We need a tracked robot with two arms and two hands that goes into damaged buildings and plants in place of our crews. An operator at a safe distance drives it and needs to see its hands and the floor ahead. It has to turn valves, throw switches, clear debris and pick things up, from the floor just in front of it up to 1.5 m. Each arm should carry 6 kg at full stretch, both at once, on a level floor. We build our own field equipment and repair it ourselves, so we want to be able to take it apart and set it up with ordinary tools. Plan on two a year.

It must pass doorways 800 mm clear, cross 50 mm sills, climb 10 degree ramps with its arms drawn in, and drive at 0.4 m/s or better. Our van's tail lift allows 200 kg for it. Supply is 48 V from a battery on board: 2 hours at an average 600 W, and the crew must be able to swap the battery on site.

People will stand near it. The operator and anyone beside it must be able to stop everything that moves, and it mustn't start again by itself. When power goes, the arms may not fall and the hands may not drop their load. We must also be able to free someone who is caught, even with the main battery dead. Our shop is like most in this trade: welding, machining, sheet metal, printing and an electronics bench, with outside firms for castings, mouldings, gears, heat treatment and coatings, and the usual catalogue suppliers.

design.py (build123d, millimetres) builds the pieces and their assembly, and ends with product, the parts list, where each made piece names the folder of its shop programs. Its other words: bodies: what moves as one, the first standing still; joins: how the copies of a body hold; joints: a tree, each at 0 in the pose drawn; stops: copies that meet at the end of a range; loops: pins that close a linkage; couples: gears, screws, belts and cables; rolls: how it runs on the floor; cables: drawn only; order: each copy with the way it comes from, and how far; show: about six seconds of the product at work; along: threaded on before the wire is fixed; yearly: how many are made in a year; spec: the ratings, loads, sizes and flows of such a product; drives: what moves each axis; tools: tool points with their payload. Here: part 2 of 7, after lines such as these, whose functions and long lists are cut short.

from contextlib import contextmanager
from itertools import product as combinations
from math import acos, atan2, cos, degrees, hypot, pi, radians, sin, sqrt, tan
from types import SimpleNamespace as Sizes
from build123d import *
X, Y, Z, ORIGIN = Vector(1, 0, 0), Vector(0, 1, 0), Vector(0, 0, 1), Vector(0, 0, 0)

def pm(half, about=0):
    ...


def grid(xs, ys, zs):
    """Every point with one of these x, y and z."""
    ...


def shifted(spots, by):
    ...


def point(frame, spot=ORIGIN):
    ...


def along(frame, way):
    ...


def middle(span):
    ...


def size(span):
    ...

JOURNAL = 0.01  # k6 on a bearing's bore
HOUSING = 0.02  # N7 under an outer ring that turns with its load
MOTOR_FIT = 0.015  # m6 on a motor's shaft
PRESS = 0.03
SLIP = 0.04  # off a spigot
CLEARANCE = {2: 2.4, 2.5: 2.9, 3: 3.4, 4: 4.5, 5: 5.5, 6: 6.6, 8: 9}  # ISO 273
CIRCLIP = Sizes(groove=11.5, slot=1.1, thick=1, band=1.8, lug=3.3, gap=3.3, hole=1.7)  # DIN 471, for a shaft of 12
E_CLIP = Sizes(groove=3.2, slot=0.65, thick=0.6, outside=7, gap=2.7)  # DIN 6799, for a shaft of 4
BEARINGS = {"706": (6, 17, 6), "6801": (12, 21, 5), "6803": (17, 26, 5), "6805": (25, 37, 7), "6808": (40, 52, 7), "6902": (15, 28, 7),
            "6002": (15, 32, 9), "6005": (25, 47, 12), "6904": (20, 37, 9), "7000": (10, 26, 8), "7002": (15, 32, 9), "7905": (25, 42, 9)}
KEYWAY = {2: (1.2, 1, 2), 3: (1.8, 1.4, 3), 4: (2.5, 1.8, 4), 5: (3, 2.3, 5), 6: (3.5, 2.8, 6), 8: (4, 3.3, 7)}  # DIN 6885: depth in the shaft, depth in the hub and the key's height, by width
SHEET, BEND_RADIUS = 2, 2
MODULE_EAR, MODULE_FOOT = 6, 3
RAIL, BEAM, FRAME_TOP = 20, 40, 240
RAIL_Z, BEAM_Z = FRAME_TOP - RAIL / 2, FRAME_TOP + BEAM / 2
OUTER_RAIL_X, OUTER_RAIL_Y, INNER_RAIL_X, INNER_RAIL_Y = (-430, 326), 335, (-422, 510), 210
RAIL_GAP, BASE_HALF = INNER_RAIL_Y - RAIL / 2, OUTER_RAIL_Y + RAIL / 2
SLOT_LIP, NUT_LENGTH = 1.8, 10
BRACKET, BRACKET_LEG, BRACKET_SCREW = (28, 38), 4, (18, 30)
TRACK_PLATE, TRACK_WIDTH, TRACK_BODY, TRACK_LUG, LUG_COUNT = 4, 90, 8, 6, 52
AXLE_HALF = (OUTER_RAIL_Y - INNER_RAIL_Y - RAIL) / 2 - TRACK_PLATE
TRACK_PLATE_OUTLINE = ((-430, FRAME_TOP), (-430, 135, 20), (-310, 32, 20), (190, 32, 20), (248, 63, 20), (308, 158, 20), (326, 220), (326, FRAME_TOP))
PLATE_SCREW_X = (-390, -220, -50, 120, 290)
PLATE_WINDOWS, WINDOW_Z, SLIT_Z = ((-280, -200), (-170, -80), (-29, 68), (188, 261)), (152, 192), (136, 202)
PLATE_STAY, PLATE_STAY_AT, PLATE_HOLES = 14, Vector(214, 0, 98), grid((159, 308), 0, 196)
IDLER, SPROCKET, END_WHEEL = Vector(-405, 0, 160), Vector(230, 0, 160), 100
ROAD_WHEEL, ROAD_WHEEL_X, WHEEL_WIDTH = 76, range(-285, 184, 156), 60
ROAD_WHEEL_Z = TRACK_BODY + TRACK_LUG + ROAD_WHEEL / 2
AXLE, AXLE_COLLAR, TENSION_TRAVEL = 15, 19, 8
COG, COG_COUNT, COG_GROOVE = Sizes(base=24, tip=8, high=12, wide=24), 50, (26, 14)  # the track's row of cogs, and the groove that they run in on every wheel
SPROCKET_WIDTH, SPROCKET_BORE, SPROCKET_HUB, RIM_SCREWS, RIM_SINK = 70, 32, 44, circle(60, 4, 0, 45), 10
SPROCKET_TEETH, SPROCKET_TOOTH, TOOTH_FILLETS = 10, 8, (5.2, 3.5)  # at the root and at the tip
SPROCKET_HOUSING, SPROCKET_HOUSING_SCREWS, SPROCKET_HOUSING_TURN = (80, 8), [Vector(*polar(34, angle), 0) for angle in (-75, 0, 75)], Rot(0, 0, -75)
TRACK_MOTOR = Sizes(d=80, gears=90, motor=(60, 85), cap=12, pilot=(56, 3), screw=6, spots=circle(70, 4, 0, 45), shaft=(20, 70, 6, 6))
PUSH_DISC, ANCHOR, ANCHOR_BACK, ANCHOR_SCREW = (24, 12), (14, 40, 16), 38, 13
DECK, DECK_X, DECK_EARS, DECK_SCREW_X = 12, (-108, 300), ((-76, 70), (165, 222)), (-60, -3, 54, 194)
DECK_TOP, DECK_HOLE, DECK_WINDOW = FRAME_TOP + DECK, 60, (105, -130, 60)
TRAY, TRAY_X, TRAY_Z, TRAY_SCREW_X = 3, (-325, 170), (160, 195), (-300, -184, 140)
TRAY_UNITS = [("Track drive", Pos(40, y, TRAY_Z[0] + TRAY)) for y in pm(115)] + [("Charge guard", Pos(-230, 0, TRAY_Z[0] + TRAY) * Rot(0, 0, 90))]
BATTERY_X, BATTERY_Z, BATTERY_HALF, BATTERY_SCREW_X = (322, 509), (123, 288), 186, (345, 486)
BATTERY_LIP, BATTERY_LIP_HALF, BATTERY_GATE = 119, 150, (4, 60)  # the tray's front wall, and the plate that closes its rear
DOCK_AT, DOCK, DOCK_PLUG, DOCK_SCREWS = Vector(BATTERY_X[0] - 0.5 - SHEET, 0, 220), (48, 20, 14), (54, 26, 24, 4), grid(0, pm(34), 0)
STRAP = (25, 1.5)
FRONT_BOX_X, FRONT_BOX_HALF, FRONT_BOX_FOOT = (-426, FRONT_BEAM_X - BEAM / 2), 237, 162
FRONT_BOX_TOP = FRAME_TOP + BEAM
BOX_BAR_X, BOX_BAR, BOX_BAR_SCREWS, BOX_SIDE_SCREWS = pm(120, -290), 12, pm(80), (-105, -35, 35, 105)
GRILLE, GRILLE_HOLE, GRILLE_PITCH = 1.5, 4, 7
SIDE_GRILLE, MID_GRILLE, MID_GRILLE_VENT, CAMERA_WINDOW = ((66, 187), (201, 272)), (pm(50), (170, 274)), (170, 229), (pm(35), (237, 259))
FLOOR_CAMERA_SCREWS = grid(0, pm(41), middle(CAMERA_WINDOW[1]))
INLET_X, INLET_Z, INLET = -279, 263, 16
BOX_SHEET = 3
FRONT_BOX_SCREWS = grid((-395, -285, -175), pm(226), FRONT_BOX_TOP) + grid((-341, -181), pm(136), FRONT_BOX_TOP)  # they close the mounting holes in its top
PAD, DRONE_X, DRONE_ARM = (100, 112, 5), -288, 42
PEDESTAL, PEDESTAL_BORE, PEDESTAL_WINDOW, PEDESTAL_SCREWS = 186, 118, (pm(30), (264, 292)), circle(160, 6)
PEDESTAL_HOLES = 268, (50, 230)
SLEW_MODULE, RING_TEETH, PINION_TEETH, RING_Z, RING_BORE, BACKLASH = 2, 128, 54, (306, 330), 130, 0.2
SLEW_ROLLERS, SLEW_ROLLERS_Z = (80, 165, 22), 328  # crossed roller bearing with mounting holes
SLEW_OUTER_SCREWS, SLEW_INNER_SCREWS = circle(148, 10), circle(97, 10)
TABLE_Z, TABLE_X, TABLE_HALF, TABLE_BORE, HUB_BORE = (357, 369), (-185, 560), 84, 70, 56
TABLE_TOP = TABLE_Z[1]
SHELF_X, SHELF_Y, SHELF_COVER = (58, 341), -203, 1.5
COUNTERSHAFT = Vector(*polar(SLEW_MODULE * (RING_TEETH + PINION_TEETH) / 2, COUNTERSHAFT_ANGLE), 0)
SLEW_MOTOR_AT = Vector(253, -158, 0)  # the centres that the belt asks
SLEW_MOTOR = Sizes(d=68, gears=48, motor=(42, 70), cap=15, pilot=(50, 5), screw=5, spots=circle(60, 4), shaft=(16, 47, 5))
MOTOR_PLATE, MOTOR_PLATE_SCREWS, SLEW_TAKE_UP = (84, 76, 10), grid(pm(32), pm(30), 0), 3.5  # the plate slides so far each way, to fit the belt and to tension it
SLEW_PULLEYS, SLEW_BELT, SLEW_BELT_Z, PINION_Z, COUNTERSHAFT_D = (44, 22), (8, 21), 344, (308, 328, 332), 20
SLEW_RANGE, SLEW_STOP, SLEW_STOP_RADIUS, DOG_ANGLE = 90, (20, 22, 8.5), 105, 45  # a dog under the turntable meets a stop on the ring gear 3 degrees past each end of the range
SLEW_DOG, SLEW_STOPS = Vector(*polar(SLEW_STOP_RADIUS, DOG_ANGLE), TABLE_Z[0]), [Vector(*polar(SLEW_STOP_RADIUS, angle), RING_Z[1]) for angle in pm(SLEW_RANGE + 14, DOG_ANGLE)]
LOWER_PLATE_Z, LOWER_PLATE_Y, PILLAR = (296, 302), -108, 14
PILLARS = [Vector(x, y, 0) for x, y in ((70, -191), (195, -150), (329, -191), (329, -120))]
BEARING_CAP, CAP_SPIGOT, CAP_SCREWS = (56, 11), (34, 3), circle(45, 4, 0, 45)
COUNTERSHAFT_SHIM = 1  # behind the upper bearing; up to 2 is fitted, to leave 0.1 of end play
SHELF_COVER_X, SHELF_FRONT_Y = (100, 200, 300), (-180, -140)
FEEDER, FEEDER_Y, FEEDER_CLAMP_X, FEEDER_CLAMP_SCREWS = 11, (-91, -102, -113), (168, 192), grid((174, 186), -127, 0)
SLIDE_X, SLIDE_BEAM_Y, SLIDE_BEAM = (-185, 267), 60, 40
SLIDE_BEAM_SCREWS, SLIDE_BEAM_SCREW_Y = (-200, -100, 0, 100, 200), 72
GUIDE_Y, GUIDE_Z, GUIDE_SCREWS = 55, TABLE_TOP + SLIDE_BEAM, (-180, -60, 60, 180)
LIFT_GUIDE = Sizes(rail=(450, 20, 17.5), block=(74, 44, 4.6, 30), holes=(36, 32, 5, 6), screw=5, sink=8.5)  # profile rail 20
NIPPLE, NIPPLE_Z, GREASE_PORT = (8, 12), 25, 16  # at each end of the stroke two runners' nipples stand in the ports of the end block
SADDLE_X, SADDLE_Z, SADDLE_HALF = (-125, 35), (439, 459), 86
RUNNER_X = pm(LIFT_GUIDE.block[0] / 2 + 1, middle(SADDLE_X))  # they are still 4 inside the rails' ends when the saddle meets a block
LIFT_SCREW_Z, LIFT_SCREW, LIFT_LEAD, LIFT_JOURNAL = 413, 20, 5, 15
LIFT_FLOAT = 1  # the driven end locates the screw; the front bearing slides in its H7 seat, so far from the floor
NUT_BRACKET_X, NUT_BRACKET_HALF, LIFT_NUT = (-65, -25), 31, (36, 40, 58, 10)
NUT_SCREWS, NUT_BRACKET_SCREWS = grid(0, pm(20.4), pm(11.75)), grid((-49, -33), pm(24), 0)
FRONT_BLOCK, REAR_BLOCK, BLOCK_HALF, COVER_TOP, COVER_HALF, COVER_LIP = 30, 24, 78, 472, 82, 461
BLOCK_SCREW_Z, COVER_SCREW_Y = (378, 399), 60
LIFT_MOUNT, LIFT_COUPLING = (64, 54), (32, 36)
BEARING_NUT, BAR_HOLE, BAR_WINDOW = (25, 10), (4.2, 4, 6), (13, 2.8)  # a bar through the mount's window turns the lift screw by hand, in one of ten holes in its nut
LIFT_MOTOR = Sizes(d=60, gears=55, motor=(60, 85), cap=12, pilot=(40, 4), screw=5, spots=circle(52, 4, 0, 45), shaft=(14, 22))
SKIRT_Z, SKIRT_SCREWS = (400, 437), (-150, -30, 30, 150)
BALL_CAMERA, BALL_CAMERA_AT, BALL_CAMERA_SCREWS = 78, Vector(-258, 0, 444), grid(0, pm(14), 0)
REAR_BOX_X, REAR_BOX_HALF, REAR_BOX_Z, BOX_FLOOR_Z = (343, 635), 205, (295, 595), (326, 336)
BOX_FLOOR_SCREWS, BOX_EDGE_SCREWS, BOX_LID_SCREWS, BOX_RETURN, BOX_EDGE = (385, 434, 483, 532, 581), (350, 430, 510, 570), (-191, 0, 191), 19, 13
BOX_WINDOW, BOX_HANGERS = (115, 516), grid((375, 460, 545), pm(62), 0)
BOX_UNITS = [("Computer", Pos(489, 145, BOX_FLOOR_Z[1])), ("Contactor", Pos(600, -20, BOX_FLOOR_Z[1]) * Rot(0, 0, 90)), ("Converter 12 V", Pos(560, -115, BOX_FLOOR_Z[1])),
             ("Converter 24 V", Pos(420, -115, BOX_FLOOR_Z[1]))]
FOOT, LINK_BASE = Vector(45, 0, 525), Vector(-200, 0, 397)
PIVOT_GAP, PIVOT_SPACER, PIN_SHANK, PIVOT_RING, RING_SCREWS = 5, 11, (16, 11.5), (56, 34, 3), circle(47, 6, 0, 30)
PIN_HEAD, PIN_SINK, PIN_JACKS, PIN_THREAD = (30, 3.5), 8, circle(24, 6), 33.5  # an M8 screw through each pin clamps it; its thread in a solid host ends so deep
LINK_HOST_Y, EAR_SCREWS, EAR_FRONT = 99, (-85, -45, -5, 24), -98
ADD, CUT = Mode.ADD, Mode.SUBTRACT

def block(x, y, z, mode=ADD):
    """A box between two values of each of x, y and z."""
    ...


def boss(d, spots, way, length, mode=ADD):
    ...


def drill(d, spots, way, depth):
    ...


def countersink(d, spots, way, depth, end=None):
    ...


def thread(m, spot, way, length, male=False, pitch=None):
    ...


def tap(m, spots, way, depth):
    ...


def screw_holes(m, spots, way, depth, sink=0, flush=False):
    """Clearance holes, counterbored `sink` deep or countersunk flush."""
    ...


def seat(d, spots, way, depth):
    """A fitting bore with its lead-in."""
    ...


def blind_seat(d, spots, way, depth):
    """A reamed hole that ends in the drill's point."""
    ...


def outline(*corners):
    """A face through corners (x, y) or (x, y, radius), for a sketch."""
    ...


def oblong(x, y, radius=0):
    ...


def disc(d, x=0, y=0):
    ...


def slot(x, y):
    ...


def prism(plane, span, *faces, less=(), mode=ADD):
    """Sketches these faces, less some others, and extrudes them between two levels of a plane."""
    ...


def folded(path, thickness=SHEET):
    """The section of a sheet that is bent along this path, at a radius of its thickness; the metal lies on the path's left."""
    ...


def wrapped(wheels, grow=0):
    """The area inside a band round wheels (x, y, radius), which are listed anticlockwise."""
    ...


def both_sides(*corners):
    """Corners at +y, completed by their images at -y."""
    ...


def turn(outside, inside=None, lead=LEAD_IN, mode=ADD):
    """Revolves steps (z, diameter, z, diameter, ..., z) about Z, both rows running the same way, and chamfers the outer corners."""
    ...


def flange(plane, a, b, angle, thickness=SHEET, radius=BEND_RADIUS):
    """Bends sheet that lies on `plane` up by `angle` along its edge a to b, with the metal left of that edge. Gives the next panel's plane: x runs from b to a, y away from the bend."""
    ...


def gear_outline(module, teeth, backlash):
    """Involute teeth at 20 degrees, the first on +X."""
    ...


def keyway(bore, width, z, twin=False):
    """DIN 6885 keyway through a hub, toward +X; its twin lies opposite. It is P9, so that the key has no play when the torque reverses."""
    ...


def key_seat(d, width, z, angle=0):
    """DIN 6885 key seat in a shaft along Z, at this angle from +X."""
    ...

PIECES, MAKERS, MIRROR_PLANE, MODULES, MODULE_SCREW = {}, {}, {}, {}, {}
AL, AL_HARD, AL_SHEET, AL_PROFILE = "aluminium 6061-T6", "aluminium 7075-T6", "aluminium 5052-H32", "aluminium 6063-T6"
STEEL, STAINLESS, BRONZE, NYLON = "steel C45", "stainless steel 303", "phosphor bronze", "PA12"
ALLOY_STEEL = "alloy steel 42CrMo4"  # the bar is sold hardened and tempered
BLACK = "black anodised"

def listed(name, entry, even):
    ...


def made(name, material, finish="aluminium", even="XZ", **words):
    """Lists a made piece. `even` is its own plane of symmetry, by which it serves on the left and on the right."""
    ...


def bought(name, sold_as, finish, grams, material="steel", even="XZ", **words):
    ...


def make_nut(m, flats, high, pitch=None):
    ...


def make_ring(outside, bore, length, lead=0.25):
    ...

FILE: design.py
@bought("Circlip", "shaft circlip DIN 471 12 x 1, groove 11.5 x 1.1", "blackened steel", 0.5, "spring steel", flexible=True)
def make_circlip():
    c = CIRCLIP
    eye = (c.groove + c.lug) / 2
    with BuildPart() as part:
        with BuildSketch():
            with Locations((-0.2 * c.band, 0)):
                Circle(c.groove / 2 + 0.8 * c.band)
            with PolarLocations(eye, 2, -25, 100):
                Circle(c.lug / 2)
                Circle(c.hole / 2, mode=CUT)
            Circle(c.groove / 2, mode=CUT)
            add(oblong((0, c.groove), pm(c.gap / 2)), mode=CUT)
        extrude(amount=c.thick)
    return part.part


@listed("E-clip", {"bought": f"DIN6799 {E_CLIP.groove}", "finish": "blackened steel", "flexible": True}, "XZ")
def make_e_clip():
    c = E_CLIP
    with BuildPart() as part:
        prism(Plane.XY, (0, c.thick), disc(c.outside), less=[disc(c.groove), oblong((0, c.outside), pm(c.gap / 2))])
    return part.part


def race(number):
    """The diameter at which a bearing's rings part."""
    bore, outside, _ = BEARINGS[number]
    return bore + 0.32 * (outside - bore)


def make_key(d, width, length):
    with BuildPart() as key:
        with BuildSketch(Plane.YZ.offset(d / 2 - KEYWAY[width][0])):
            SlotOverall(length, width, rotation=90)
        extrude(amount=KEYWAY[width][2])
    return key.part


def make_shaft(d, length, key=0, tapped=0):
    """A motor's output shaft, from its front face; its key is toward +X."""
    with BuildPart() as shaft:
        boss(d + MOTOR_FIT, (0, 0, -d / 2), Z, length + d / 2)
        if key:
            block((0, d / 2 + 0.36 * key), pm(key / 2), (0.35 * length, length - 2))
        if tapped:
            tap(tapped, (0, 0, length), -Z, 2.5 * tapped)
    return shaft.part


def shaft_room(d, stands=0):
    drill(d + 0.2, (0, 0, stands), -Z, stands + d / 2 + 0.1)


def make_pulley(teeth, pitch, width, bore, set_screw, key=0):
    """A flanged timing pulley about its belt's middle, with its set screw's hole toward -X."""
    rim, edge = teeth * pitch / pi - pitch / 4, width / 2 + 0.5
    with BuildPart() as pulley:
        turn((-edge - 1, rim + 3, -edge, rim, edge, rim + 3, edge + 1), (-edge - 1, bore, edge + 1), lead=0)
        tap(set_screw, -X * rim / 2, X, rim / 2)
        if key:
            keyway(bore, key, pm(edge + 1))
    return pulley.part


def make_belt(teeth, pitch, width, apart):
    """A timing belt round two pulleys, the first at the origin and the second along +X."""
    wheels = [(x, 0, n * pitch / (2 * pi) - pitch / 8) for x, n in zip((0, apart), teeth)]
    with BuildPart() as belt:
        prism(Plane.XY, pm(width / 2), wrapped(wheels, 0.4 * pitch), less=[wrapped(wheels)])
    return belt.part


def make_module(length, width, height, screw):
    """An electrical unit on two ears, with its row of sockets."""
    with BuildPart() as unit:
        prism(Plane.XY, (0, height - 6), oblong(pm(length / 2), pm(width / 2), 2))
        block(pm(length / 2 + 2 * MODULE_EAR), pm(min(width / 2 - 2, 20)), (0, MODULE_FOOT))
        block(pm(0.4 * length), pm(5), (height - 6, height))
        screw_holes(screw, grid(pm(length / 2 + MODULE_EAR), 0, 0), Z, MODULE_FOOT)
    return unit.part


def module(name, sold_as, size, grams, finish="dark grey paint", screw=3):
    MODULES[name], MODULE_SCREW[name] = size, screw
    bought(name, sold_as, finish, grams, "aluminium")(lambda: make_module(*size, screw))


def module_taps(layout, depth):
    """Tapped holes for the units in a list of (name, place)."""
    for name, place in layout:
        tap(MODULE_SCREW[name], [point(place, spot) for spot in grid(pm(MODULES[name][0] / 2 + MODULE_EAR), 0, 0)], along(place, -Z), depth)


def round_motor(m):
    """The case of a round gear motor, hanging under its front face."""
    with BuildPart() as case:
        turn((m.pilot[1], m.pilot[0], 0, m.d, -m.gears, m.d - 1, 8 - m.length, m.d - 4, -m.length), lead=0.3)
        shaft_room(m.shaft[0], m.pilot[1])
        tap(m.screw, m.spots, -Z, 2 * m.screw)
    return case.part


def servo_motor(m):
    """The case of a servo motor on a planetary gearbox, hanging under its front face."""
    back, half = -m.gears - m.motor[1], m.motor[0] / 2
    with BuildPart() as case:
        turn((m.pilot[1], m.pilot[0], 0, m.d, -m.gears), lead=0.5)
        prism(Plane.XY, (back, -m.gears), outline(*both_sides((half, half - 5), (half - 5, half), (5 - half, half), (-half, half - 5))))
        turn((back, 2 * half + 4, back - m.cap), lead=1.5)
        prism(Plane.XY, (-m.gears - 8, -m.gears), oblong(pm(half + 1), pm(half + 1), 5))  # the adapter between motor and gearbox
        drill(10, (-m.d / 2, 0, 12 - m.gears), X, 4)  # the plug over the input clamp's screw
        tap(m.screw, m.spots, -Z, 2 * m.screw)
        shaft_room(m.shaft[0], m.pilot[1])
    return case.part


def gear_motor(name, sold_as, m, grams, finish, shape=round_motor):
    bought(name, sold_as, finish, grams[0])(lambda: shape(m))
    bought(name + " shaft", sold_as, "steel", grams[1])(lambda: make_shaft(*m.shaft))


# ======================================================================== Base
def slotted_profile(width, length):
    """A slotted aluminium profile, 5 series: 20 grid, slot for M5 nuts."""
    grid_lines, edge = pm(RAIL / 2) if width > RAIL else (0,), width / 2
    groove = lambda y: outline(*((edge - depth, y + half) for depth, half in both_sides((-1, 2.6), (SLOT_LIP, 2.6), (SLOT_LIP, 5.5), (3.4, 5.5), (6.5, 2.6))))
    hollows = [groove(y).rotate(Axis.Z, 90 * k) for y in grid_lines for k in range(4)] + [disc(4.2, x, y) for x in grid_lines for y in grid_lines]
    with BuildPart() as part:
        prism(Plane.XY, pm(length / 2), oblong(pm(edge), pm(edge), 1), less=hollows + [oblong(pm(6), pm(6), 2)] * (width > RAIL))
    return part.part


@made("Outer rail", AL_PROFILE)
def make_outer_rail():
    return slotted_profile(RAIL, size(OUTER_RAIL_X))


@made("Inner rail", AL_PROFILE)
def make_inner_rail():
    """Its core is tapped at the rear, for the battery's gate."""
    with BuildPart() as part:
        add(slotted_profile(RAIL, size(INNER_RAIL_X)))
        tap(5, Z * size(INNER_RAIL_X) / 2, -Z, 18)
    return part.part


@made("Front beam", AL_PROFILE)
def make_front_beam():
    return slotted_profile(BEAM, 2 * BASE_HALF)


@made("Short beam", AL_PROFILE)
def make_short_beam():
    return slotted_profile(BEAM, BASE_HALF - RAIL_GAP)


@bought("Beam cap", "end cap for slotted profile 40 x 40", "black plastic", 5, "PA6")
def make_beam_cap():
    with BuildPart() as part:
        prism(Plane.XY, (0, 3), oblong(pm(BEAM / 2), pm(BEAM / 2), 1))
        boss(4.28, grid(pm(RAIL / 2), pm(RAIL / 2), 0), -Z, 6)
    return part.part


@bought("Slot nut", "sliding nut M5 for 5 series profile", "zinc steel", 2)
def make_slot_nut():
    with BuildPart() as part:
        prism(Plane.YZ, pm(NUT_LENGTH / 2), outline((4, -SLOT_LIP), (4, -4.4), (3.2, -5.5), (-3.2, -5.5), (-4, -4.4), (-4, -SLOT_LIP)))
        tap(5, (0, 0, -SLOT_LIP), -Z, 5.5 - SLOT_LIP)
    return part.part


@bought("Gusset bracket", "die-cast gusset bracket 20 x 28 x 38 for 5 series profile", "aluminium", 18, "aluminium")
def make_gusset_bracket():
    with BuildPart() as part:
        prism(Plane.XZ, pm(RAIL / 2), outline((0, 0), (BRACKET[0], 0), (BRACKET[0], BRACKET_LEG + 1), (11, 15, 35), (BRACKET_LEG + 1, BRACKET[1]), (0, BRACKET[1])))
        block((BRACKET_LEG, BRACKET[0]), pm(RAIL / 2 - 2.5), (BRACKET_LEG, BRACKET[1]), CUT)
        screw_holes(5, (BRACKET_SCREW[0], 0, 0), Z, BRACKET_LEG)
        screw_holes(5, (0, 0, BRACKET_SCREW[1]), X, BRACKET_LEG)
    return part.part


def track_plate(inner):
    windows = [slot(pm(TENSION_TRAVEL + 4.5, IDLER.X), pm(4.5, IDLER.Z))]
    if inner:
        windows.append(disc(TRACK_MOTOR.pilot[0] + 0.3, SPROCKET.X, SPROCKET.Z))
    else:
        windows += [slot(x, WINDOW_Z) for x in PLATE_WINDOWS] + [slot(pm(18, middle(x)), pm(2.5, z)) for x in PLATE_WINDOWS for z in SLIT_Z]
    face = -TRACK_PLATE / 2
    with BuildPart() as part:
        prism(Plane.XZ, pm(face), outline(*TRACK_PLATE_OUTLINE), less=windows)
        screw_holes(5, grid(PLATE_SCREW_X, face, RAIL_Z), Y, TRACK_PLATE)
        screw_holes(8, [*grid(ROAD_WHEEL_X, face, ROAD_WHEEL_Z), PLATE_STAY_AT + Y * face], Y, TRACK_PLATE)
        tap(4, grid(IDLER.X + ANCHOR_BACK, face, pm(ANCHOR_SCREW, IDLER.Z)), Y, TRACK_PLATE)
        if inner:
            screw_holes(6, [SPROCKET + (p.X, face, p.Y) for p in TRACK_MOTOR.spots], Y, TRACK_PLATE)
            tap(4, grid(TRAY_SCREW_X, face, TRAY_Z[1] - 10), Y, TRACK_PLATE)
        else:
            screw_holes(6, shifted(PLATE_HOLES, Y * face), Y, TRACK_PLATE)
            screw_holes(5, [SPROCKET + (p.X, face, p.Y) for p in (point(SPROCKET_HOUSING_TURN, spot) for spot in SPROCKET_HOUSING_SCREWS)], Y, TRACK_PLATE)
    return part.part


@made("Outer track plate", AL)
def make_outer_track_plate():
    return track_plate(False)


@made("Inner track plate", AL)
def make_inner_track_plate():
    return track_plate(True)


def grooved_rim(d, width):
    """The steps of a wheel whose groove guides the track by its cogs."""
    wide, deep = COG_GROOVE
    return -width / 2, d, -wide / 2, d - 2 * deep, wide / 2, d, width / 2


def track_wheel(d):
    _, outside, width = BEARINGS["6002"]
    half = WHEEL_WIDTH / 2
    with BuildPart() as part:
        turn(grooved_rim(d, WHEEL_WIDTH), (-half, outside - HOUSING, width - half, outside - 4, half - width, outside - HOUSING, half))
    return part.part


@made("Road wheel", AL, BLACK)
def make_road_wheel():
    return track_wheel(ROAD_WHEEL)


@made("Idler wheel", AL, BLACK)
def make_idler_wheel():
    return track_wheel(END_WHEEL)


@made("Wheel axle", STAINLESS, "stainless steel")
def make_wheel_axle():
    with BuildPart() as part:
        turn((-AXLE_HALF, AXLE_COLLAR, -WHEEL_WIDTH / 2, AXLE + JOURNAL, WHEEL_WIDTH / 2, AXLE - SLIP, AXLE_HALF))
        tap(8, (0, 0, AXLE_HALF), -Z, 20)
        tap(8, (0, 0, -AXLE_HALF), Z, 20)
    return part.part


@made("Plate stay", STAINLESS, "stainless steel")
def make_plate_stay():
    return pillar(PLATE_STAY, 2 * AXLE_HALF, 8)


@made("Axle sleeve", STAINLESS, "stainless steel")
def make_axle_sleeve():
    with BuildPart() as part:
        turn((WHEEL_WIDTH / 2, AXLE_COLLAR, AXLE_HALF), (WHEEL_WIDTH / 2, AXLE + 0.05, AXLE_HALF), lead=0.3)
    return part.part


@made("Sprocket", AL_HARD, BLACK)
def make_sprocket():
    """A drum whose teeth stand in the groove and drive the track's cogs. Its hollow journal runs in a bearing on the outer plate."""
    half, (bore, length, width, _), (journal, _, ring) = SPROCKET_WIDTH / 2, TRACK_MOTOR.shaft, BEARINGS["6808"]
    floor, shoulder, groove, root = length - AXLE_HALF - TRACK_PLATE, AXLE_HALF - SPROCKET_HOUSING[1], pm(COG_GROOVE[0] / 2), END_WHEEL / 2 - COG_GROOVE[1]
    with BuildPart() as part:
        turn((-half, SPROCKET_HUB - SLIP, groove[0], END_WHEEL, half, journal + 3, shoulder, journal + JOURNAL, shoulder + ring), (-half, bore, floor, SPROCKET_BORE, shoulder + ring))
        with BuildSketch() as teeth:
            Circle(root)
            with PolarLocations(0, SPROCKET_TEETH, 180 / SPROCKET_TEETH):
                add(oblong((0, END_WHEEL / 2 - 1), pm(SPROCKET_TOOTH / 2), TOOTH_FILLETS[1]))
            fillet([v for v in teeth.vertices() if abs(hypot(v.X, v.Y) - root) < 0.01 and abs(v.Y) > 0.01], TOOTH_FILLETS[0])
        prism(Plane.XY, groove, disc(END_WHEEL + 2), less=teeth.faces(), mode=CUT)
        keyway(bore, width, (-half, floor))
        tap(5, shifted(RIM_SCREWS, Z * groove[0]), Z, 18)
    return part.part


@made("Sprocket rim", AL, BLACK)
def make_sprocket_rim():
    """It closes the groove on the motor's side."""
    ends = -SPROCKET_WIDTH / 2, -COG_GROOVE[0] / 2
    with BuildPart() as part:
        turn((ends[0], END_WHEEL, ends[1]), (ends[0], SPROCKET_HUB, ends[1]))
        screw_holes(5, shifted(RIM_SCREWS, Z * ends[0]), Z, size(ends), RIM_SINK)
    return part.part


@made("Sprocket housing", AL, BLACK)
def make_sprocket_housing():
    """It finds its place on the bearing before its screws are tightened."""
    (d, thick), (_, outside, width) = SPROCKET_HOUSING, BEARINGS["6808"]
    with BuildPart() as part:
        turn((0, d, thick), (0, outside, width, outside - 4, thick))
        tap(5, SPROCKET_HOUSING_SCREWS, Z, thick)
    return part.part


@made("Shaft washer", STAINLESS, "stainless steel")
def make_shaft_washer():
    with BuildPart() as part:
        turn((0, 30, 3), (0, CLEARANCE[6], 3), lead=0.3)
    return part.part


@made("Push disc", STAINLESS, "stainless steel")
def make_push_disc():
    with BuildPart() as part:
        turn((0, *PUSH_DISC), (0, CLEARANCE[8], PUSH_DISC[1]))
    return part.part


@made("Tension anchor", AL)
def make_tension_anchor():
    with BuildPart() as part:
        prism(Plane.XY, (0, ANCHOR[2]), oblong(pm(ANCHOR[0] / 2), pm(ANCHOR[1] / 2), 3))
        screw_holes(4, grid(0, pm(ANCHOR_SCREW), 0), Z, ANCHOR[2])
        tap(6, (ANCHOR[0] / 2, 0, ANCHOR[2] / 2), -X, ANCHOR[0])
    return part.part


@bought("Track", f"endless rubber track {TRACK_WIDTH} wide, steel cord, pitch 34, with {COG_COUNT} guide and drive cogs {COG.wide} x {COG.high} along its middle", "black rubber", 2400, "rubber")
def make_track():
    wheels = [(IDLER.X, IDLER.Z, END_WHEEL / 2), *((x, ROAD_WHEEL_Z, ROAD_WHEEL / 2) for x in (ROAD_WHEEL_X[0], ROAD_WHEEL_X[-1])), (SPROCKET.X, SPROCKET.Z, END_WHEEL / 2)]
    tread, under = wrapped(wheels, TRACK_BODY + TRACK_LUG), TRACK_BODY / 2
    rim, cords = tread.outer_wire(), wrapped(wheels, under).outer_wire()
    grooves = [Plane(rim @ (k / LUG_COUNT), rim % (k / LUG_COUNT), Z).location * oblong(pm(3), pm(TRACK_LUG)) for k in range(LUG_COUNT)]
    cog = outline((-COG.base / 2, 1), (COG.base / 2, 1), (COG.base / 2, under), (COG.tip / 2, under + COG.high, 2), (-COG.tip / 2, under + COG.high, 2), (-COG.base / 2, under))
    first = cords.param_at_point((SPROCKET.X + END_WHEEL / 2 + under, SPROCKET.Z, 0))
    cogs = [Plane(cords @ t, cords % t, Z).location * cog for t in ((first + k / COG_COUNT) % 1 for k in range(COG_COUNT))]
    with BuildPart() as part:
        prism(Plane.XZ, pm(TRACK_WIDTH / 2), tread, less=[wrapped(wheels), *grooves])
        prism(Plane.XZ, pm(COG.wide / 2), *cogs)
    return part.part


@made("Deck", AL)
def make_deck():
    edge, ear = RAIL_GAP - 2, RAIL_GAP + RAIL
    ears = [corner for a, b in DECK_EARS for corner in ((a, edge, 3), (a, ear, 3), (b, ear, 3), (b, edge, 3))]
    with BuildPart() as part:
        prism(Plane.XY, (FRAME_TOP, DECK_TOP), outline(*both_sides((DECK_X[0], edge, 3), *ears, (DECK_X[1], edge, 3))), less=[disc(DECK_HOLE), disc(DECK_WINDOW[2], *DECK_WINDOW[:2])])
        screw_holes(5, grid(DECK_SCREW_X, pm(INNER_RAIL_Y), DECK_TOP), -Z, DECK, 2)
        screw_holes(6, shifted(PEDESTAL_SCREWS, Z * FRAME_TOP), Z, DECK)
    return part.part


@made("Drive tray", AL_SHEET)
def make_drive_tray():
    half = RAIL_GAP + RAIL
    with BuildPart() as part:
        prism(Plane.YZ, TRAY_X, folded([(-half, TRAY_Z[1]), (-half, TRAY_Z[0]), (half, TRAY_Z[0]), (half, TRAY_Z[1])], TRAY))
        screw_holes(4, grid(TRAY_SCREW_X, (-half, half - TRAY), TRAY_Z[1] - 10), Y, TRAY)
        module_taps(TRAY_UNITS, TRAY)
    return part.part


@made("Battery tray", AL_SHEET)
def make_battery_tray():
    """It is open to the rear: the battery slides in under the rear box, and onto the plug in the front wall."""
    floor, bend, half = Plane.XY.offset(BATTERY_Z[0] - SHEET), SHEET + BEND_RADIUS, BATTERY_LIP_HALF
    a, back, edge = DOCK_AT.X + bend, BATTERY_X[1], RAIL_GAP - bend
    with BuildPart() as part:
        prism(floor, (0, SHEET), outline(*both_sides((a, half), (a + 3, half), (a + 3, edge), (back, edge))),
              less=[slot(pm(STRAP[0] / 2 + 3, middle(BATTERY_X)), pm(2, y)) for y in pm(BATTERY_HALF + STRAP[1] / 2)])
        walls = [((a, half), (a, -half), BATTERY_LIP)] + [(start, end, FRAME_TOP - floor.origin.Z) for start, end in (((a + 3, -edge), (back, -edge)), ((back, edge), (a + 3, edge)))]
        for start, end, high in walls:
            wide = (Vector(end) - Vector(start)).length
            prism(flange(floor, start, end, 90), (0, SHEET), outline((0, 0), (wide, 0), (wide, high - bend, 5), (0, high - bend, 5)))
        screw_holes(5, grid(BATTERY_SCREW_X, (-RAIL_GAP, RAIL_GAP - SHEET), RAIL_Z), Y, SHEET)
        prism(Plane.YZ, (DOCK_AT.X, DOCK_AT.X + SHEET), oblong(pm(DOCK[0] / 2 + 2), pm(DOCK[1] / 2 + 2, DOCK_AT.Z), 2), mode=CUT)
        tap(3, shifted(DOCK_SCREWS, DOCK_AT), X, SHEET)
    return part.part


@made("Battery gate", AL)
def make_battery_gate():
    """Two screws from behind hold it on the rails' ends."""
    (thick, high), face = BATTERY_GATE, INNER_RAIL_X[1]
    with BuildPart() as part:
        prism(Plane.YZ, (face, face + thick), oblong(pm(RAIL_GAP + RAIL), (FRAME_TOP - high, FRAME_TOP), 4))
        screw_holes(5, grid(face, pm(INNER_RAIL_Y), RAIL_Z), X, thick)
    return part.part


@bought("Battery", "lithium iron phosphate battery 48 V 32 Ah with protection circuit, thermistor, 80 A fuse, a charging port with its own 10 A fuse, and docking contacts", "black plastic", 16000, "ABS")
def make_battery():
    wide, high, long = DOCK
    with BuildPart() as part:
        prism(Plane.XY, BATTERY_Z, oblong(BATTERY_X, pm(BATTERY_HALF), 8))
        chamfer(part.edges().group_by(Axis.Z)[0], 2)
        block((BATTERY_X[0] - long, BATTERY_X[0]), pm(wide / 2), pm(high / 2, DOCK_AT.Z))
        chamfer(part.edges().group_by(Axis.X)[0], 1.5)
    return part.part


@bought("Battery plug", "blind-mate battery connector with floating contacts, 2 poles of 100 A and 2 of 10 A", "black plastic", 70, "PA6")
def make_battery_plug():
    wide, high, long, thick = DOCK_PLUG
    with BuildPart() as part:
        prism(Plane.YZ, (-long, 0), oblong(pm(wide / 2), pm(high / 2), 2))
        prism(Plane.YZ, (-thick, 0), oblong(pm(DOCK_SCREWS[1].Y + 5), pm(high / 2), 3))
        block((-DOCK[2], 0), pm(DOCK[0] / 2 + 0.5), pm(DOCK[1] / 2 + 0.5), CUT)
        screw_holes(3, DOCK_SCREWS, -X, thick)
    return part.part


@bought("Battery strap", f"webbing strap {STRAP[0]} wide with cam buckle", "#b5c832 fabric", 60, "webbing", flexible=True)
def make_battery_strap():
    width, thick = STRAP
    with BuildPart() as part:
        prism(Plane.YZ, pm(width / 2, middle(BATTERY_X)), oblong(pm(BATTERY_HALF + thick), (BATTERY_Z[0] - SHEET - thick, BATTERY_Z[1] + thick), thick),
              less=[oblong(pm(BATTERY_HALF), (BATTERY_Z[0] - SHEET, BATTERY_Z[1]))])
    return part.part


def grille_screws(panel, x):
    return grid(x, (panel[0][0] + 5, panel[0][1] - 5), (panel[1][0] + 5, panel[1][1] - 5))


@made("Front box", AL_SHEET)
def make_front_box():
    (front, back), half, bend = FRONT_BOX_X, FRONT_BOX_HALF, 2 * BOX_SHEET
    top, eaves = Plane((0, 0, FRONT_BOX_TOP), X, -Z), FRONT_BOX_TOP - bend
    a, b, apron = front + bend, half - bend, RAIL_GAP - 2
    with BuildPart() as part:
        prism(top, (0, BOX_SHEET), oblong((a, back), pm(b)))
        for start, end in (((a, -b), (back, -b)), ((back, b), (a, b)), ((a, b), (a, -b))):
            flange(top, start, end, 90, BOX_SHEET, BOX_SHEET)
        for y in (-half, half - BOX_SHEET):
            block((a, back), (y, y + BOX_SHEET), (FRAME_TOP, eaves))
        openings = [oblong((y[0] + 9, y[1] - 9), (z[0] + 9, z[1] - 9), 3) for y, z in (SIDE_GRILLE, (MID_GRILLE[0], MID_GRILLE_VENT))] + [oblong(pm(47), pm(14, middle(CAMERA_WINDOW[1])), 2)]
        prism(Plane.YZ, (front, front + BOX_SHEET), outline((-b, eaves), (-b, FRAME_TOP), (-apron, FRAME_TOP), (-apron, FRONT_BOX_FOOT, 3), (apron, FRONT_BOX_FOOT, 3), (apron, FRAME_TOP), (b, FRAME_TOP), (b, eaves)), less=openings)
        tap(3, grille_screws(SIDE_GRILLE, front) + grille_screws(MID_GRILLE, front), X, BOX_SHEET)
        screw_holes(4, grid([middle(BOX_BAR_X) + x for x in BOX_SIDE_SCREWS], (-half, half - BOX_SHEET), FRAME_TOP + BOX_BAR / 2), Y, BOX_SHEET)
        tap(3, FRONT_BOX_SCREWS, -Z, BOX_SHEET)
        drill(INLET + 0.2, (INLET_X, -half, INLET_Z), Y, BOX_SHEET)
        countersink(INLET + 0.8, (INLET_X, -half, INLET_Z), Y, 0.3)
    return part.part


def grille(panel, vent):
    spots = [[middle(span) + GRILLE_PITCH * (k - (count - 1) / 2) for k in range(count)] for span in (panel[0], vent) for count in [int((size(span) - 16) / GRILLE_PITCH)]]
    prism(Plane.YZ, (-GRILLE, 0), oblong(*panel, 2), less=[disc(GRILLE_HOLE, y, z) for y in spots[0] for z in spots[1]])
    screw_holes(3, grille_screws(panel, 0), -X, GRILLE)


@made("Side grille", AL_SHEET)
def make_side_grille():
    with BuildPart() as part:
        grille(SIDE_GRILLE, SIDE_GRILLE[1])
    return part.part


@made("Middle grille", AL_SHEET)
def make_middle_grille():
    with BuildPart() as part:
        grille(MID_GRILLE, MID_GRILLE_VENT)
        prism(Plane.YZ, (-GRILLE, 0), oblong(*CAMERA_WINDOW, 2), mode=CUT)
        screw_holes(3, FLOOR_CAMERA_SCREWS, -X, GRILLE)
    return part.part


@bought("Floor camera", "stereo depth camera 90 x 25 x 25 with inertial sensor, USB, 5 V 2 W", "dark grey plastic", 75, "aluminium")
def make_floor_camera():
    with BuildPart() as part:
        prism(Plane.YZ, (0, 25), oblong(pm(45), pm(12.5, middle(CAMERA_WINDOW[1])), 5))
        drill(10, grid(0, (-25, 0, 25), middle(CAMERA_WINDOW[1])), X, 2)
        tap(3, FLOOR_CAMERA_SCREWS, X, 7)
    return part.part


@made("Box bar", AL, even="YZ")
def make_box_bar():
    with BuildPart() as part:
        block(pm(size(BOX_BAR_X) / 2), (BOX_SHEET - FRONT_BOX_HALF, -RAIL_GAP), (FRAME_TOP, FRAME_TOP + BOX_BAR))
        screw_holes(5, grid(BOX_BAR_SCREWS, -INNER_RAIL_Y, FRAME_TOP + BOX_BAR), -Z, BOX_BAR, 6)
        tap(4, grid(BOX_SIDE_SCREWS, BOX_SHEET - FRONT_BOX_HALF, FRAME_TOP + BOX_BAR / 2), Y, 10)
    return part.part


name = f"round panel socket M{INLET}, 2 pins, 60 V 7 A, with its nut and locking plug"
bought("Charging socket nut", name, "nickel", 1.3, "brass")(lambda: make_nut(INLET, 18, 2, 1))


@bought("Charging socket", name, "black plastic", 45, "PA6")
def make_charging_socket():
    with BuildPart() as part:
        turn((-14, INLET - 2, -7, INLET, 0, 24, 4, 20, 32, 12, 55))
        thread(INLET, ORIGIN, -Z, 7, male=True, pitch=1)
    return part.part


@bought("Drone pad", f"self-adhesive foam pad {PAD[0]} x {PAD[1]} x {PAD[2]}", "black rubber", 10, "foam")
def make_drone_pad():
    with BuildPart() as part:
        prism(Plane.XY, (0, PAD[2]), oblong(pm(PAD[0] / 2), pm(PAD[1] / 2), 2))
    return part.part


@bought("Drone", "palm-size camera quadcopter with propeller guards", "black plastic", 87, "ABS", prop=True)
def make_drone():
    with BuildPart() as part:
        prism(Plane.XY, (6, 30), oblong(pm(35), pm(17), 10))
        chamfer(part.edges().group_by(Axis.Z)[-1], 5)
        for angle in (45, 135, 225, 315):
            arm, reach = Plane.XY.rotated((0, 0, angle)), DRONE_ARM * sqrt(2)
            prism(arm, (12, 16), oblong((10, reach), pm(2.5)))
            prism(arm, (0, 33), disc(10, reach))
            prism(arm, (33, 35), outline((reach, -36, 2), (reach + 6, -20, 5), (reach + 2, 0), (reach, 36, 2), (reach - 6, 20, 5), (reach - 2, 0)))
            prism(arm, (22, 25), disc(86, reach), less=[disc(81, reach), oblong((reach - 50, reach + 8), pm(50))])
            for lean in (-60, 0, 60):
                prism(arm, (22, 25), Pos(reach, 0) * Rot(0, 0, lean) * oblong((0, 42), pm(1.2)))
    return part.part


gear_motor("Track motor", "servo gear motor 48 V 400 W, planetary 50 to 1, with brake and absolute encoder", TRACK_MOTOR, (3700, 200), "black paint", servo_motor)
module("Track drive", "servo drive 48 V 15 A, 45 A peak, with fieldbus, brake output, brake release input and safe torque off", (130, 90, 40), 550)
module("Charge guard", "charging input 60 V with 7.5 A fuse and blocking diode", (90, 50, 40), 160)

# ======================================================================== Slew
@made("Pedestal", AL)
def make_pedestal():
    with BuildPart() as part:
        turn((DECK_TOP, PEDESTAL, RING_Z[0], RING_BORE - 3 * SLIP, RING_Z[0] + 4), (DECK_TOP, PEDESTAL_BORE, RING_Z[0] + 4))
        prism(Plane.XZ, (0, PEDESTAL / 2), oblong(*PEDESTAL_WINDOW, 8), mode=CUT)
        for spot, way in radial(PEDESTAL, *PEDESTAL_HOLES):
            drill(6.6, spot, way, (PEDESTAL - PEDESTAL_BORE) / 2 + 1)
        tap(6, shifted(PEDESTAL_SCREWS, Z * DECK_TOP), Z, 17)
        tap(5, shifted(SLEW_OUTER_SCREWS, Z * RING_Z[0]), -Z, 13)
    return part.part

@made("Ring gear", STEEL, "grey steel")
def make_ring_gear():
    with BuildPart() as part:
        prism(Plane.XY, RING_Z, gear_outline(SLEW_MODULE, RING_TEETH, BACKLASH))
        seat(RING_BORE, (0, 0, RING_Z[0]), Z, size(RING_Z))
        seat(SLEW_ROLLERS[1], (0, 0, RING_Z[1]), -Z, RING_Z[1] - SLEW_ROLLERS_Z)
        screw_holes(5, shifted(SLEW_OUTER_SCREWS, Z * RING_Z[0]), Z, size(RING_Z))
        tap(8, SLEW_STOPS, -Z, 16)
    return part.part


@made("Slew stop", STEEL, "grey steel")
def make_slew_stop():
    """It guards the cables in the slew's bore, whatever the drive does."""
    d, high, sink = SLEW_STOP
    with BuildPart() as part:
        turn((0, d, high))
        screw_holes(8, Z * high, -Z, high, sink)
    return part.part


def make_slew_ring(outer):
    ring, top = make_roller_ring(SLEW_ROLLERS, outer), Z * SLEW_ROLLERS[2]
    with BuildPart() as part:
        add(ring)
        if outer:
            screw_holes(5, shifted(SLEW_OUTER_SCREWS, top), -Z, top.Z, 5.4)
        else:
            tap(5, shifted(SLEW_INNER_SCREWS, top), -Z, top.Z)
    return part.part


@made("Slew hub", AL_HARD)
def make_slew_hub():
    foot = SLEW_ROLLERS_Z + SLEW_ROLLERS[2]
    with BuildPart() as part:
        turn((foot - 6, SLEW_ROLLERS[0] - SLIP, foot, 116, TABLE_Z[0], TABLE_BORE - SLIP, TABLE_Z[0] + 5), (foot - 6, HUB_BORE, TABLE_Z[0] + 5))
        screw_holes(5, shifted(SLEW_INNER_SCREWS, Z * foot), Z, TABLE_Z[0] - foot)
    return part.part


def motor_spots(m, at, z):
    return [at + spot + Z * z for spot in m.spots]


@made("Turntable", AL)
def make_turntable():
    top, thick = Z * TABLE_TOP, size(TABLE_Z)
    with BuildPart() as part:
        prism(Plane.XY, TABLE_Z, outline((TABLE_X[0], TABLE_HALF, 3), (TABLE_X[0], -TABLE_HALF, 3), (SHELF_X[0], -TABLE_HALF, 8), (SHELF_X[0], SHELF_Y, 3), (SHELF_X[1], SHELF_Y, 3),
                                         (SHELF_X[1], -TABLE_HALF, 8), (TABLE_X[1], -TABLE_HALF, 8), (TABLE_X[1], TABLE_HALF, 8)),
              less=[slot(pm(13 + SLEW_TAKE_UP, SLEW_MOTOR_AT.X), pm(13, SLEW_MOTOR_AT.Y))])
        for d, spot in ((TABLE_BORE, ORIGIN), (CAP_SPIGOT[0], COUNTERSHAFT)):
            seat(d, spot + top, -Z, thick)
        screw_holes(5, shifted(SLEW_INNER_SCREWS, top), -Z, thick, 5.5)
        screw_holes(6, shifted(PILLARS, top), -Z, thick, flush=True)
        screw_holes(6, shifted(BOX_HANGERS, top), -Z, thick)
        tap(4, shifted(CAP_SCREWS, COUNTERSHAFT + top), -Z, thick)
        tap(5, shifted(MOTOR_PLATE_SCREWS, SLEW_MOTOR_AT + top), -Z, thick)
        tap(6, grid([middle(SLIDE_X) + x for x in SLIDE_BEAM_SCREWS], pm(SLIDE_BEAM_SCREW_Y), TABLE_TOP), -Z, thick)
        tap(4, shifted(FEEDER_CLAMP_SCREWS, top), -Z, thick)
        tap(8, SLEW_DOG, Z, thick)
        tap(3, grid(SHELF_COVER_X, SHELF_Y, middle(TABLE_Z)), Y, 9)
        tap(3, grid(SHELF_X[0], SHELF_FRONT_Y, middle(TABLE_Z)), X, 9)
    return part.part


@made("Slew motor plate", AL)
def make_slew_motor_plate():
    length, width, thick = MOTOR_PLATE
    with BuildPart() as part:
        prism(Plane.XY, (0, thick), oblong(pm(length / 2), pm(width / 2), 6), less=[slot(pm(CLEARANCE[5] / 2 + SLEW_TAKE_UP, p.X), pm(CLEARANCE[5] / 2, p.Y)) for p in MOTOR_PLATE_SCREWS])
        seat(SLEW_MOTOR.pilot[0], Z * thick, -Z, SLEW_MOTOR.pilot[1] + 0.5)
        drill(SLEW_MOTOR.shaft[0] + 10, ORIGIN, Z, thick)
        screw_holes(5, SLEW_MOTOR.spots, Z, thick, flush=True)
    return part.part


@made("Feeder clamp", NYLON, "black paint")
def make_feeder_clamp():
    """It grips the spine's three feeders where their moving loop begins."""
    top, (near, *_, far) = TABLE_TOP + FEEDER + 5, FEEDER_Y
    with BuildPart() as part:
        prism(Plane.YZ, FEEDER_CLAMP_X, outline((near + 8, TABLE_TOP), (near + 8, top, 5), (far - 20, top, 3), (far - 20, TABLE_TOP)), less=[oblong((far - 5.5, near + 5.5), (TABLE_TOP - 10, TABLE_TOP + FEEDER - 0.3), 5)])
        screw_holes(4, shifted(FEEDER_CLAMP_SCREWS, Z * top), -Z, top - TABLE_TOP, 4.4)
    return part.part


@made("Lower plate", AL)
def make_lower_plate():
    top, thick = Z * LOWER_PLATE_Z[1], size(LOWER_PLATE_Z)
    with BuildPart() as part:
        prism(Plane.XY, LOWER_PLATE_Z, outline((SHELF_X[0], SHELF_Y, 3), (SHELF_X[1], SHELF_Y, 3), (SHELF_X[1], LOWER_PLATE_Y, 3), (SHELF_X[0] + 24, LOWER_PLATE_Y, 3), (SHELF_X[0], LOWER_PLATE_Y - 16, 3)))
        seat(CAP_SPIGOT[0], COUNTERSHAFT + Z * LOWER_PLATE_Z[0], Z, thick)
        tap(4, shifted(CAP_SCREWS, COUNTERSHAFT + top), -Z, thick)
        screw_holes(6, shifted(PILLARS, top), -Z, thick)
    return part.part


def pillar(d, length, m):
    with BuildPart() as part:
        turn((0, d, length))
        tap(m, ORIGIN, Z, 3 * m)
        tap(m, (0, 0, length), -Z, 3 * m)
    return part.part


@made("Pillar", AL)
def make_pillar():
    return pillar(PILLAR, TABLE_Z[0] - LOWER_PLATE_Z[1], 6)


@made("Bearing cap", AL, BLACK)
def make_bearing_cap():
    (d, high), (spigot, deep), (_, outside, width) = BEARING_CAP, CAP_SPIGOT, BEARINGS["6902"]
    with BuildPart() as part:
        turn((-deep, spigot - SLIP, 0, d, high), (-deep, outside, width - deep, outside - 4, high - 4, outside + 2, high))
        screw_holes(4, shifted(CAP_SCREWS, Z * high), -Z, high, 4)
    return part.part


@made("Countershaft", STEEL, "steel")
def make_countershaft():
    journal, _, width = BEARINGS["6902"]
    low, high = LOWER_PLATE_Z[0] + CAP_SPIGOT[1], TABLE_TOP - CAP_SPIGOT[1] - COUNTERSHAFT_SHIM
    with BuildPart() as part:
        turn((low - width, journal + JOURNAL, low, journal + 3, LOWER_PLATE_Z[1], 26, PINION_Z[0], COUNTERSHAFT_D + PRESS, PINION_Z[2], COUNTERSHAFT_D - SLIP / 2, TABLE_Z[0] - 1, journal + 3, high, journal + JOURNAL, high + width))
        key_seat(COUNTERSHAFT_D, 6, pm(20, PINION_Z[2]))
    return part.part


bought("Countershaft shim", f"shim rings DIN 988 20 x 28, {COUNTERSHAFT_SHIM} in all, chosen to set the shaft's end play", "steel", 2.3)(lambda: make_ring(27.9, 20, COUNTERSHAFT_SHIM, 0))


@made("Slew pinion", STEEL, "grey steel")
def make_slew_pinion():
    with BuildPart() as part:
        prism(Plane.XY, PINION_Z[:2], gear_outline(SLEW_MODULE, PINION_TEETH, BACKLASH))
        boss(40, (0, 0, PINION_Z[1]), Z, PINION_Z[2] - PINION_Z[1])
        seat(COUNTERSHAFT_D, (0, 0, PINION_Z[0]), Z, PINION_Z[2] - PINION_Z[0])
        keyway(COUNTERSHAFT_D, 6, PINION_Z[::2])
    return part.part


@made("Gear case cover", AL_SHEET)
def make_gear_case_cover():
    x, y = SHELF_X[0] - SHELF_COVER, SHELF_Y - SHELF_COVER
    with BuildPart() as part:
        prism(Plane.XY, (LOWER_PLATE_Z[0] - 2, TABLE_TOP), folded([(x, -124), (x, y), (SHELF_X[1], y)], SHELF_COVER))
        screw_holes(3, grid(SHELF_COVER_X, y, middle(TABLE_Z)), Y, SHELF_COVER)
        screw_holes(3, grid(x, SHELF_FRONT_Y, middle(TABLE_Z)), X, SHELF_COVER)
    return part.part


for ring, grams in (("outer", 1479), ("inner", 1121)):
    bought(f"Slew rollers {ring}", "crossed roller bearing with mounting holes 80 x 165 x 22", "blackened steel", grams)(lambda outer=ring == "outer": make_slew_ring(outer))
gear_motor("Slew motor", "servo gear motor 48 V 200 W, planetary 50 to 1, output bearings for 2.8 kN across the shaft, with brake and absolute encoder", SLEW_MOTOR, (1750, 85), "aluminium", servo_motor)
bought("Slew pulley", "steel timing pulley 8MGT, 44 teeth, for a belt of 21, keyed bore 20, tapped for a set screw", "blackened steel", 1600)(lambda: make_pulley(SLEW_PULLEYS[0], *SLEW_BELT, COUNTERSHAFT_D, 6, 6))
bought("Slew motor pulley", "steel timing pulley 8MGT, 22 teeth, for a belt of 21, keyed bore 16, tapped for a set screw", "blackened steel", 370)(lambda: make_pulley(SLEW_PULLEYS[1], *SLEW_BELT, SLEW_MOTOR.shaft[0], 6, 5))
# The belt pulls 980 N at the axis's rated torque and 1960 N at its peak
bought("Slew belt", "polyurethane timing belt with carbon cords 8MGT-544-21, 3 kN of working pull on 22 teeth", "black rubber", 55, "rubber")(lambda: make_belt(SLEW_PULLEYS, *SLEW_BELT, (SLEW_MOTOR_AT - COUNTERSHAFT).length))


# ======================================================================== Lift
def make_guide_rail(g, holes):
    length, width, high = g.rail
    with BuildPart() as part:
        prism(Plane.YZ, pm(length / 2), oblong(pm(width / 2), (0, high)), less=[disc(0.24 * high, y, 0.7 * high) for y in pm(width / 2)])
        screw_holes(g.screw, grid(holes, 0, high), -Z, high, g.sink)
    return part.part


def make_runner(g):
    (length, width, under, top), (_, rail, high), (along_rail, across, m, deep) = g.block, g.rail, g.holes
    with BuildPart() as part:
        prism(Plane.YZ, pm(length / 2), oblong(pm(width / 2), (under, top)), less=[oblong(pm(rail / 2 + 0.05), (0, high + 0.05))])
        boss(0.24 * high - 0.1, grid(-length / 2, pm(rail / 2), 0.7 * high), X, length)
        tap(m, runner_screws(g, top), -Z, deep)
    return part.part


def make_lift_runner():
    """Its grease nipple points toward +X."""
    (d, length), end = NIPPLE, Vector(LIFT_GUIDE.block[0] / 2, 0, NIPPLE_Z)
    with BuildPart() as part:
        add(make_runner(LIFT_GUIDE))
        boss(d, end, X, length / 3)
        boss(d - 1.5, end, X, length)
    return part.part


def runner_screws(g, z):
    return grid(pm(g.holes[0] / 2), pm(g.holes[1] / 2), z)


@made("Slide beam", AL, even="YZ")
def make_slide_beam():
    half, outer = size(SLIDE_X) / 2, -SLIDE_BEAM_Y - SLIDE_BEAM / 2
    with BuildPart() as part:
        block(pm(half), (outer, outer + SLIDE_BEAM), (TABLE_TOP, GUIDE_Z))
        screw_holes(6, grid(SLIDE_BEAM_SCREWS, -SLIDE_BEAM_SCREW_Y, GUIDE_Z), -Z, SLIDE_BEAM, 20)
        tap(5, grid(GUIDE_SCREWS, -GUIDE_Y, GUIDE_Z), -Z, 14)
        tap(3, grid(SKIRT_SCREWS, outer, SKIRT_Z[0] + 5), Y, 8)
        for end in (-1, 1):
            tap(8, grid(end * half, -GUIDE_Y, BLOCK_SCREW_Z), -X * end, 18)
    return part.part


def end_block(x, outer, corners):
    """A block across the slide's beams; `outer` is the face that its screws enter."""
    way = X if outer == x[0] else -X
    prism(Plane.YZ, x, outline(*corners, *((-c[0], *c[1:]) for c in reversed(corners))))
    screw_holes(8, grid(outer, pm(GUIDE_Y), BLOCK_SCREW_Z), way, size(x), size(x) - 15)
    drill(GREASE_PORT, grid(outer, pm(GUIDE_Y), GUIDE_Z + NIPPLE_Z), way, size(x))
    tap(4, grid(middle(x), pm(COVER_SCREW_Y), COVER_TOP - SHEET), -Z, 10)


@made("Front block", AL, BLACK)
def make_front_block():
    x, top, (_, outside, width) = (SLIDE_X[0] - FRONT_BLOCK, SLIDE_X[0]), COVER_TOP - SHEET, BEARINGS["6002"]
    with BuildPart() as part:
        end_block(x, x[0], ((LINK_HOST_Y, TABLE_TOP), (LINK_HOST_Y, 424), (BLOCK_HALF, 436, 10), (BLOCK_HALF, top)))
        seat(outside, (x[1], 0, LIFT_SCREW_Z), -X, width + LIFT_FLOAT)
        drill(outside - 6, (x[1], 0, LIFT_SCREW_Z), -X, width + 2)
        screw_holes(4, shifted(BALL_CAMERA_SCREWS, Vector(x[1], 0, BALL_CAMERA_AT.Z)), -X, FRONT_BLOCK, 16)
        for end in (-1, 1):
            blind_seat(PIN_SHANK[0], LINK_BASE + Y * end * LINK_HOST_Y, -Y * end, PIN_SHANK[1] + 1)
            tap(8, LINK_BASE + Y * end * LINK_HOST_Y, -Y * end, PIN_THREAD)
    return part.part


@made("Rear block", AL, BLACK)
def make_rear_block():
    x, (_, outside, width) = (SLIDE_X[1], SLIDE_X[1] + REAR_BLOCK), BEARINGS["7002"]
    with BuildPart() as part:
        end_block(x, x[1], ((BLOCK_HALF, TABLE_TOP), (BLOCK_HALF, COVER_TOP - SHEET)))
        prism(Plane.YZ, x, oblong(pm(40), (TABLE_TOP - 10, TABLE_TOP + 13), 6), mode=CUT)
        seat(outside, (x[1], 0, LIFT_SCREW_Z), -X, 2 * width)
        drill(outside - 5, (x[1], 0, LIFT_SCREW_Z), -X, REAR_BLOCK)
        screw_holes(5, [Vector(x[0], p.Y, LIFT_SCREW_Z + p.X) for p in LIFT_MOTOR.spots], X, REAR_BLOCK, 6)
    return part.part


@made("Lift motor mount", AL)
def make_lift_motor_mount():
    d, length = LIFT_MOUNT
    with BuildPart() as part:
        turn((0, d, length), (0, BEARINGS["7002"][1] - 4, 3, LIFT_MOTOR.pilot[0], length))
        screw_holes(5, LIFT_MOTOR.spots, Z, length)
        drill(10, (d / 2, 0, 19), -X, d / 2)  # for the coupling's key
        prism(Plane.XZ, (0, d / 2), slot(pm(BAR_WINDOW[0]), pm(BAR_WINDOW[1], BAR_HOLE[2])), mode=CUT)  # on the robot's right, between two of the motor's screws
    return part.part


@made("Saddle", AL)
def make_saddle():
    top, thick = SADDLE_Z[1], size(SADDLE_Z)
    with BuildPart() as part:
        block(SADDLE_X, pm(SADDLE_HALF), SADDLE_Z)
        screw_holes(5, [at + spot for at in grid(RUNNER_X, pm(GUIDE_Y), 0) for spot in runner_screws(LIFT_GUIDE, top)], -Z, thick, 9)
        screw_holes(6, shifted(NUT_BRACKET_SCREWS, Z * top), -Z, thick, 9)
        for end in (-1, 1):
            tap(8, grid(EAR_SCREWS, end * SADDLE_HALF, middle(SADDLE_Z)), -Y * end, 18)
    return part.part


@made("Nut bracket", AL)
def make_nut_bracket():
    axis = Vector(NUT_BRACKET_X[0], 0, LIFT_SCREW_Z)
    with BuildPart() as part:
        block(NUT_BRACKET_X, pm(NUT_BRACKET_HALF), (LIFT_SCREW_Z - 25, SADDLE_Z[0]))
        seat(LIFT_NUT[0] + 0.1, axis, X, size(NUT_BRACKET_X))
        tap(6, shifted(NUT_SCREWS, axis), X, 12)
        tap(6, shifted(NUT_BRACKET_SCREWS, Z * SADDLE_Z[0]), -Z, 12)
    return part.part


LIFT_SCREW_NAME = f"ball screw {LIFT_SCREW} x {LIFT_LEAD} with flanged nut, ends machined"


@bought("Lift screw", LIFT_SCREW_NAME, "ground steel", 1180)
def make_lift_screw():
    shoulder, back = SLIDE_X[1] + REAR_BLOCK - 2 * BEARINGS["7002"][2], SLIDE_X[1] + REAR_BLOCK
    with BuildPart() as part:
        turn((SLIDE_X[0] - BEARINGS["6002"][2], LIFT_JOURNAL + JOURNAL, SLIDE_X[0], LIFT_SCREW, shoulder, LIFT_JOURNAL, back + 10, 12, back + 29))
        thread(LIFT_JOURNAL, Z * (back + 10), -Z, 12, male=True)
    return part.part


@bought("Lift nut", LIFT_SCREW_NAME, "steel", 340)
def make_lift_nut():
    d, length, rim, thick = LIFT_NUT
    with BuildPart() as part:
        turn((-thick, rim, 0, d, length), (-thick, LIFT_SCREW + 0.1, length))
        for x in pm(d / 2 + 14):
            block(pm(10, x), pm(rim), (-thick, 0), CUT)
        screw_holes(6, [Vector(p.Z, p.Y, 0) for p in NUT_SCREWS], -Z, thick)
    return part.part


@made("Bearing nut", ALLOY_STEEL, "steel")
def make_bearing_nut():
    """It is faced and threaded in one clamping, and goes on with thread locker."""
    (d, length), (hole, deep, z) = BEARING_NUT, BAR_HOLE
    with BuildPart() as part:
        turn((0, 20, 1, d, length))
        tap(LIFT_JOURNAL, ORIGIN, Z, length)
        for spot, way in radial(d, z, range(0, 360, 36)):
            drill(hole, spot, way, deep)
    return part.part


@bought("Lift coupling", "disc coupling 32 x 36 with clamp hubs 12 and 14", "aluminium", 60, "aluminium")
def make_lift_coupling():
    d, length = LIFT_COUPLING
    with BuildPart() as part:
        turn((0, d, 14, d - 5, length - 14, d, length), (0, 12, length / 2, LIFT_MOTOR.shaft[0], length))
    return part.part


@made("Slide cover", AL_SHEET, BLACK)
def make_slide_cover():
    with BuildPart() as part:
        prism(Plane.YZ, (SLIDE_X[0] - FRONT_BLOCK, SLIDE_X[1] + REAR_BLOCK), folded([(COVER_HALF, COVER_LIP), (COVER_HALF, COVER_TOP), (-COVER_HALF, COVER_TOP), (-COVER_HALF, COVER_LIP)]))
        screw_holes(4, grid((SLIDE_X[0] - FRONT_BLOCK / 2, SLIDE_X[1] + REAR_BLOCK / 2), pm(COVER_SCREW_Y), COVER_TOP), -Z, SHEET)
    return part.part


@made("Slide skirt", AL_SHEET, BLACK)
def make_slide_skirt():
    with BuildPart() as part:
        prism(Plane.XZ, pm(SHEET / 2), oblong(pm(size(SLIDE_X) / 2 - 1), SKIRT_Z, 2))
        screw_holes(3, grid(SKIRT_SCREWS, -SHEET / 2, SKIRT_Z[0] + 5), Y, SHEET)
    return part.part


@bought("Ball camera", f"ball camera {BALL_CAMERA}, wide angle, fed by its Ethernet cable, 4 W", "#55524c plastic", 260, "ABS")
def make_ball_camera():
    foot = SLIDE_X[0] - FRONT_BLOCK - BALL_CAMERA_AT.X
    with BuildPart() as part:
        Sphere(BALL_CAMERA / 2)
        boss(62, (foot, 0, 0), -X, 8)
        boss(50, (foot, 0, 0), -X, 20)
        prism(Plane.YZ, (-14, -10), disc(BALL_CAMERA + 2), less=[disc(BALL_CAMERA - 10)], mode=CUT)
        drill(12, (-BALL_CAMERA / 2, 0, 0), X, 2.5)
        tap(4, shifted(BALL_CAMERA_SCREWS, X * foot), -X, 9)
    return part.part


name = f"profile rail 20 x {LIFT_GUIDE.rail[0]} with two runner blocks {LIFT_GUIDE.block[0]} long, each with a grease nipple"
bought("Lift rail", name, "ground steel", 995)(lambda: make_guide_rail(LIFT_GUIDE, GUIDE_SCREWS))
bought("Lift runner", name, "steel", 300)(make_lift_runner)
gear_motor("Lift motor", "servo gear motor 48 V 400 W, planetary 3 to 1, with brake and absolute encoder", LIFT_MOTOR, (2300, 40), "black paint", servo_motor)


# ======================================================================== Rear box
@made("Box floor", AL)
def make_box_floor():
    half = REAR_BOX_HALF - BOX_SHEET
    with BuildPart() as part:
        prism(Plane.XY, BOX_FLOOR_Z, oblong((REAR_BOX_X[0] + BOX_RETURN + 2, REAR_BOX_X[1] - BOX_SHEET - 1), pm(half), 3), less=[oblong((x + 18, x + 67), pm(45), 8) for x in (375, 460)] +
              [oblong((REAR_BOX_X[1] - BOX_RETURN - 2, REAR_BOX_X[1] + 9), pm(9, y)) for y in pm(half)])
        tap(6, shifted(BOX_HANGERS, Z * BOX_FLOOR_Z[1]), -Z, size(BOX_FLOOR_Z))
        module_taps(BOX_UNITS, size(BOX_FLOOR_Z))
        for end in (-1, 1):
            tap(5, grid(BOX_FLOOR_SCREWS, end * half, middle(BOX_FLOOR_Z)), -Y * end, 14)
    return part.part


@made("Box hanger", AL)
def make_box_hanger():
    with BuildPart() as part:
        turn((BOX_FLOOR_Z[1], 20, TABLE_Z[0]), (BOX_FLOOR_Z[1], CLEARANCE[6], TABLE_Z[0]))
    return part.part


def box_edge_x():
    return REAR_BOX_X[0] + BOX_EDGE, REAR_BOX_X[1] - BOX_EDGE
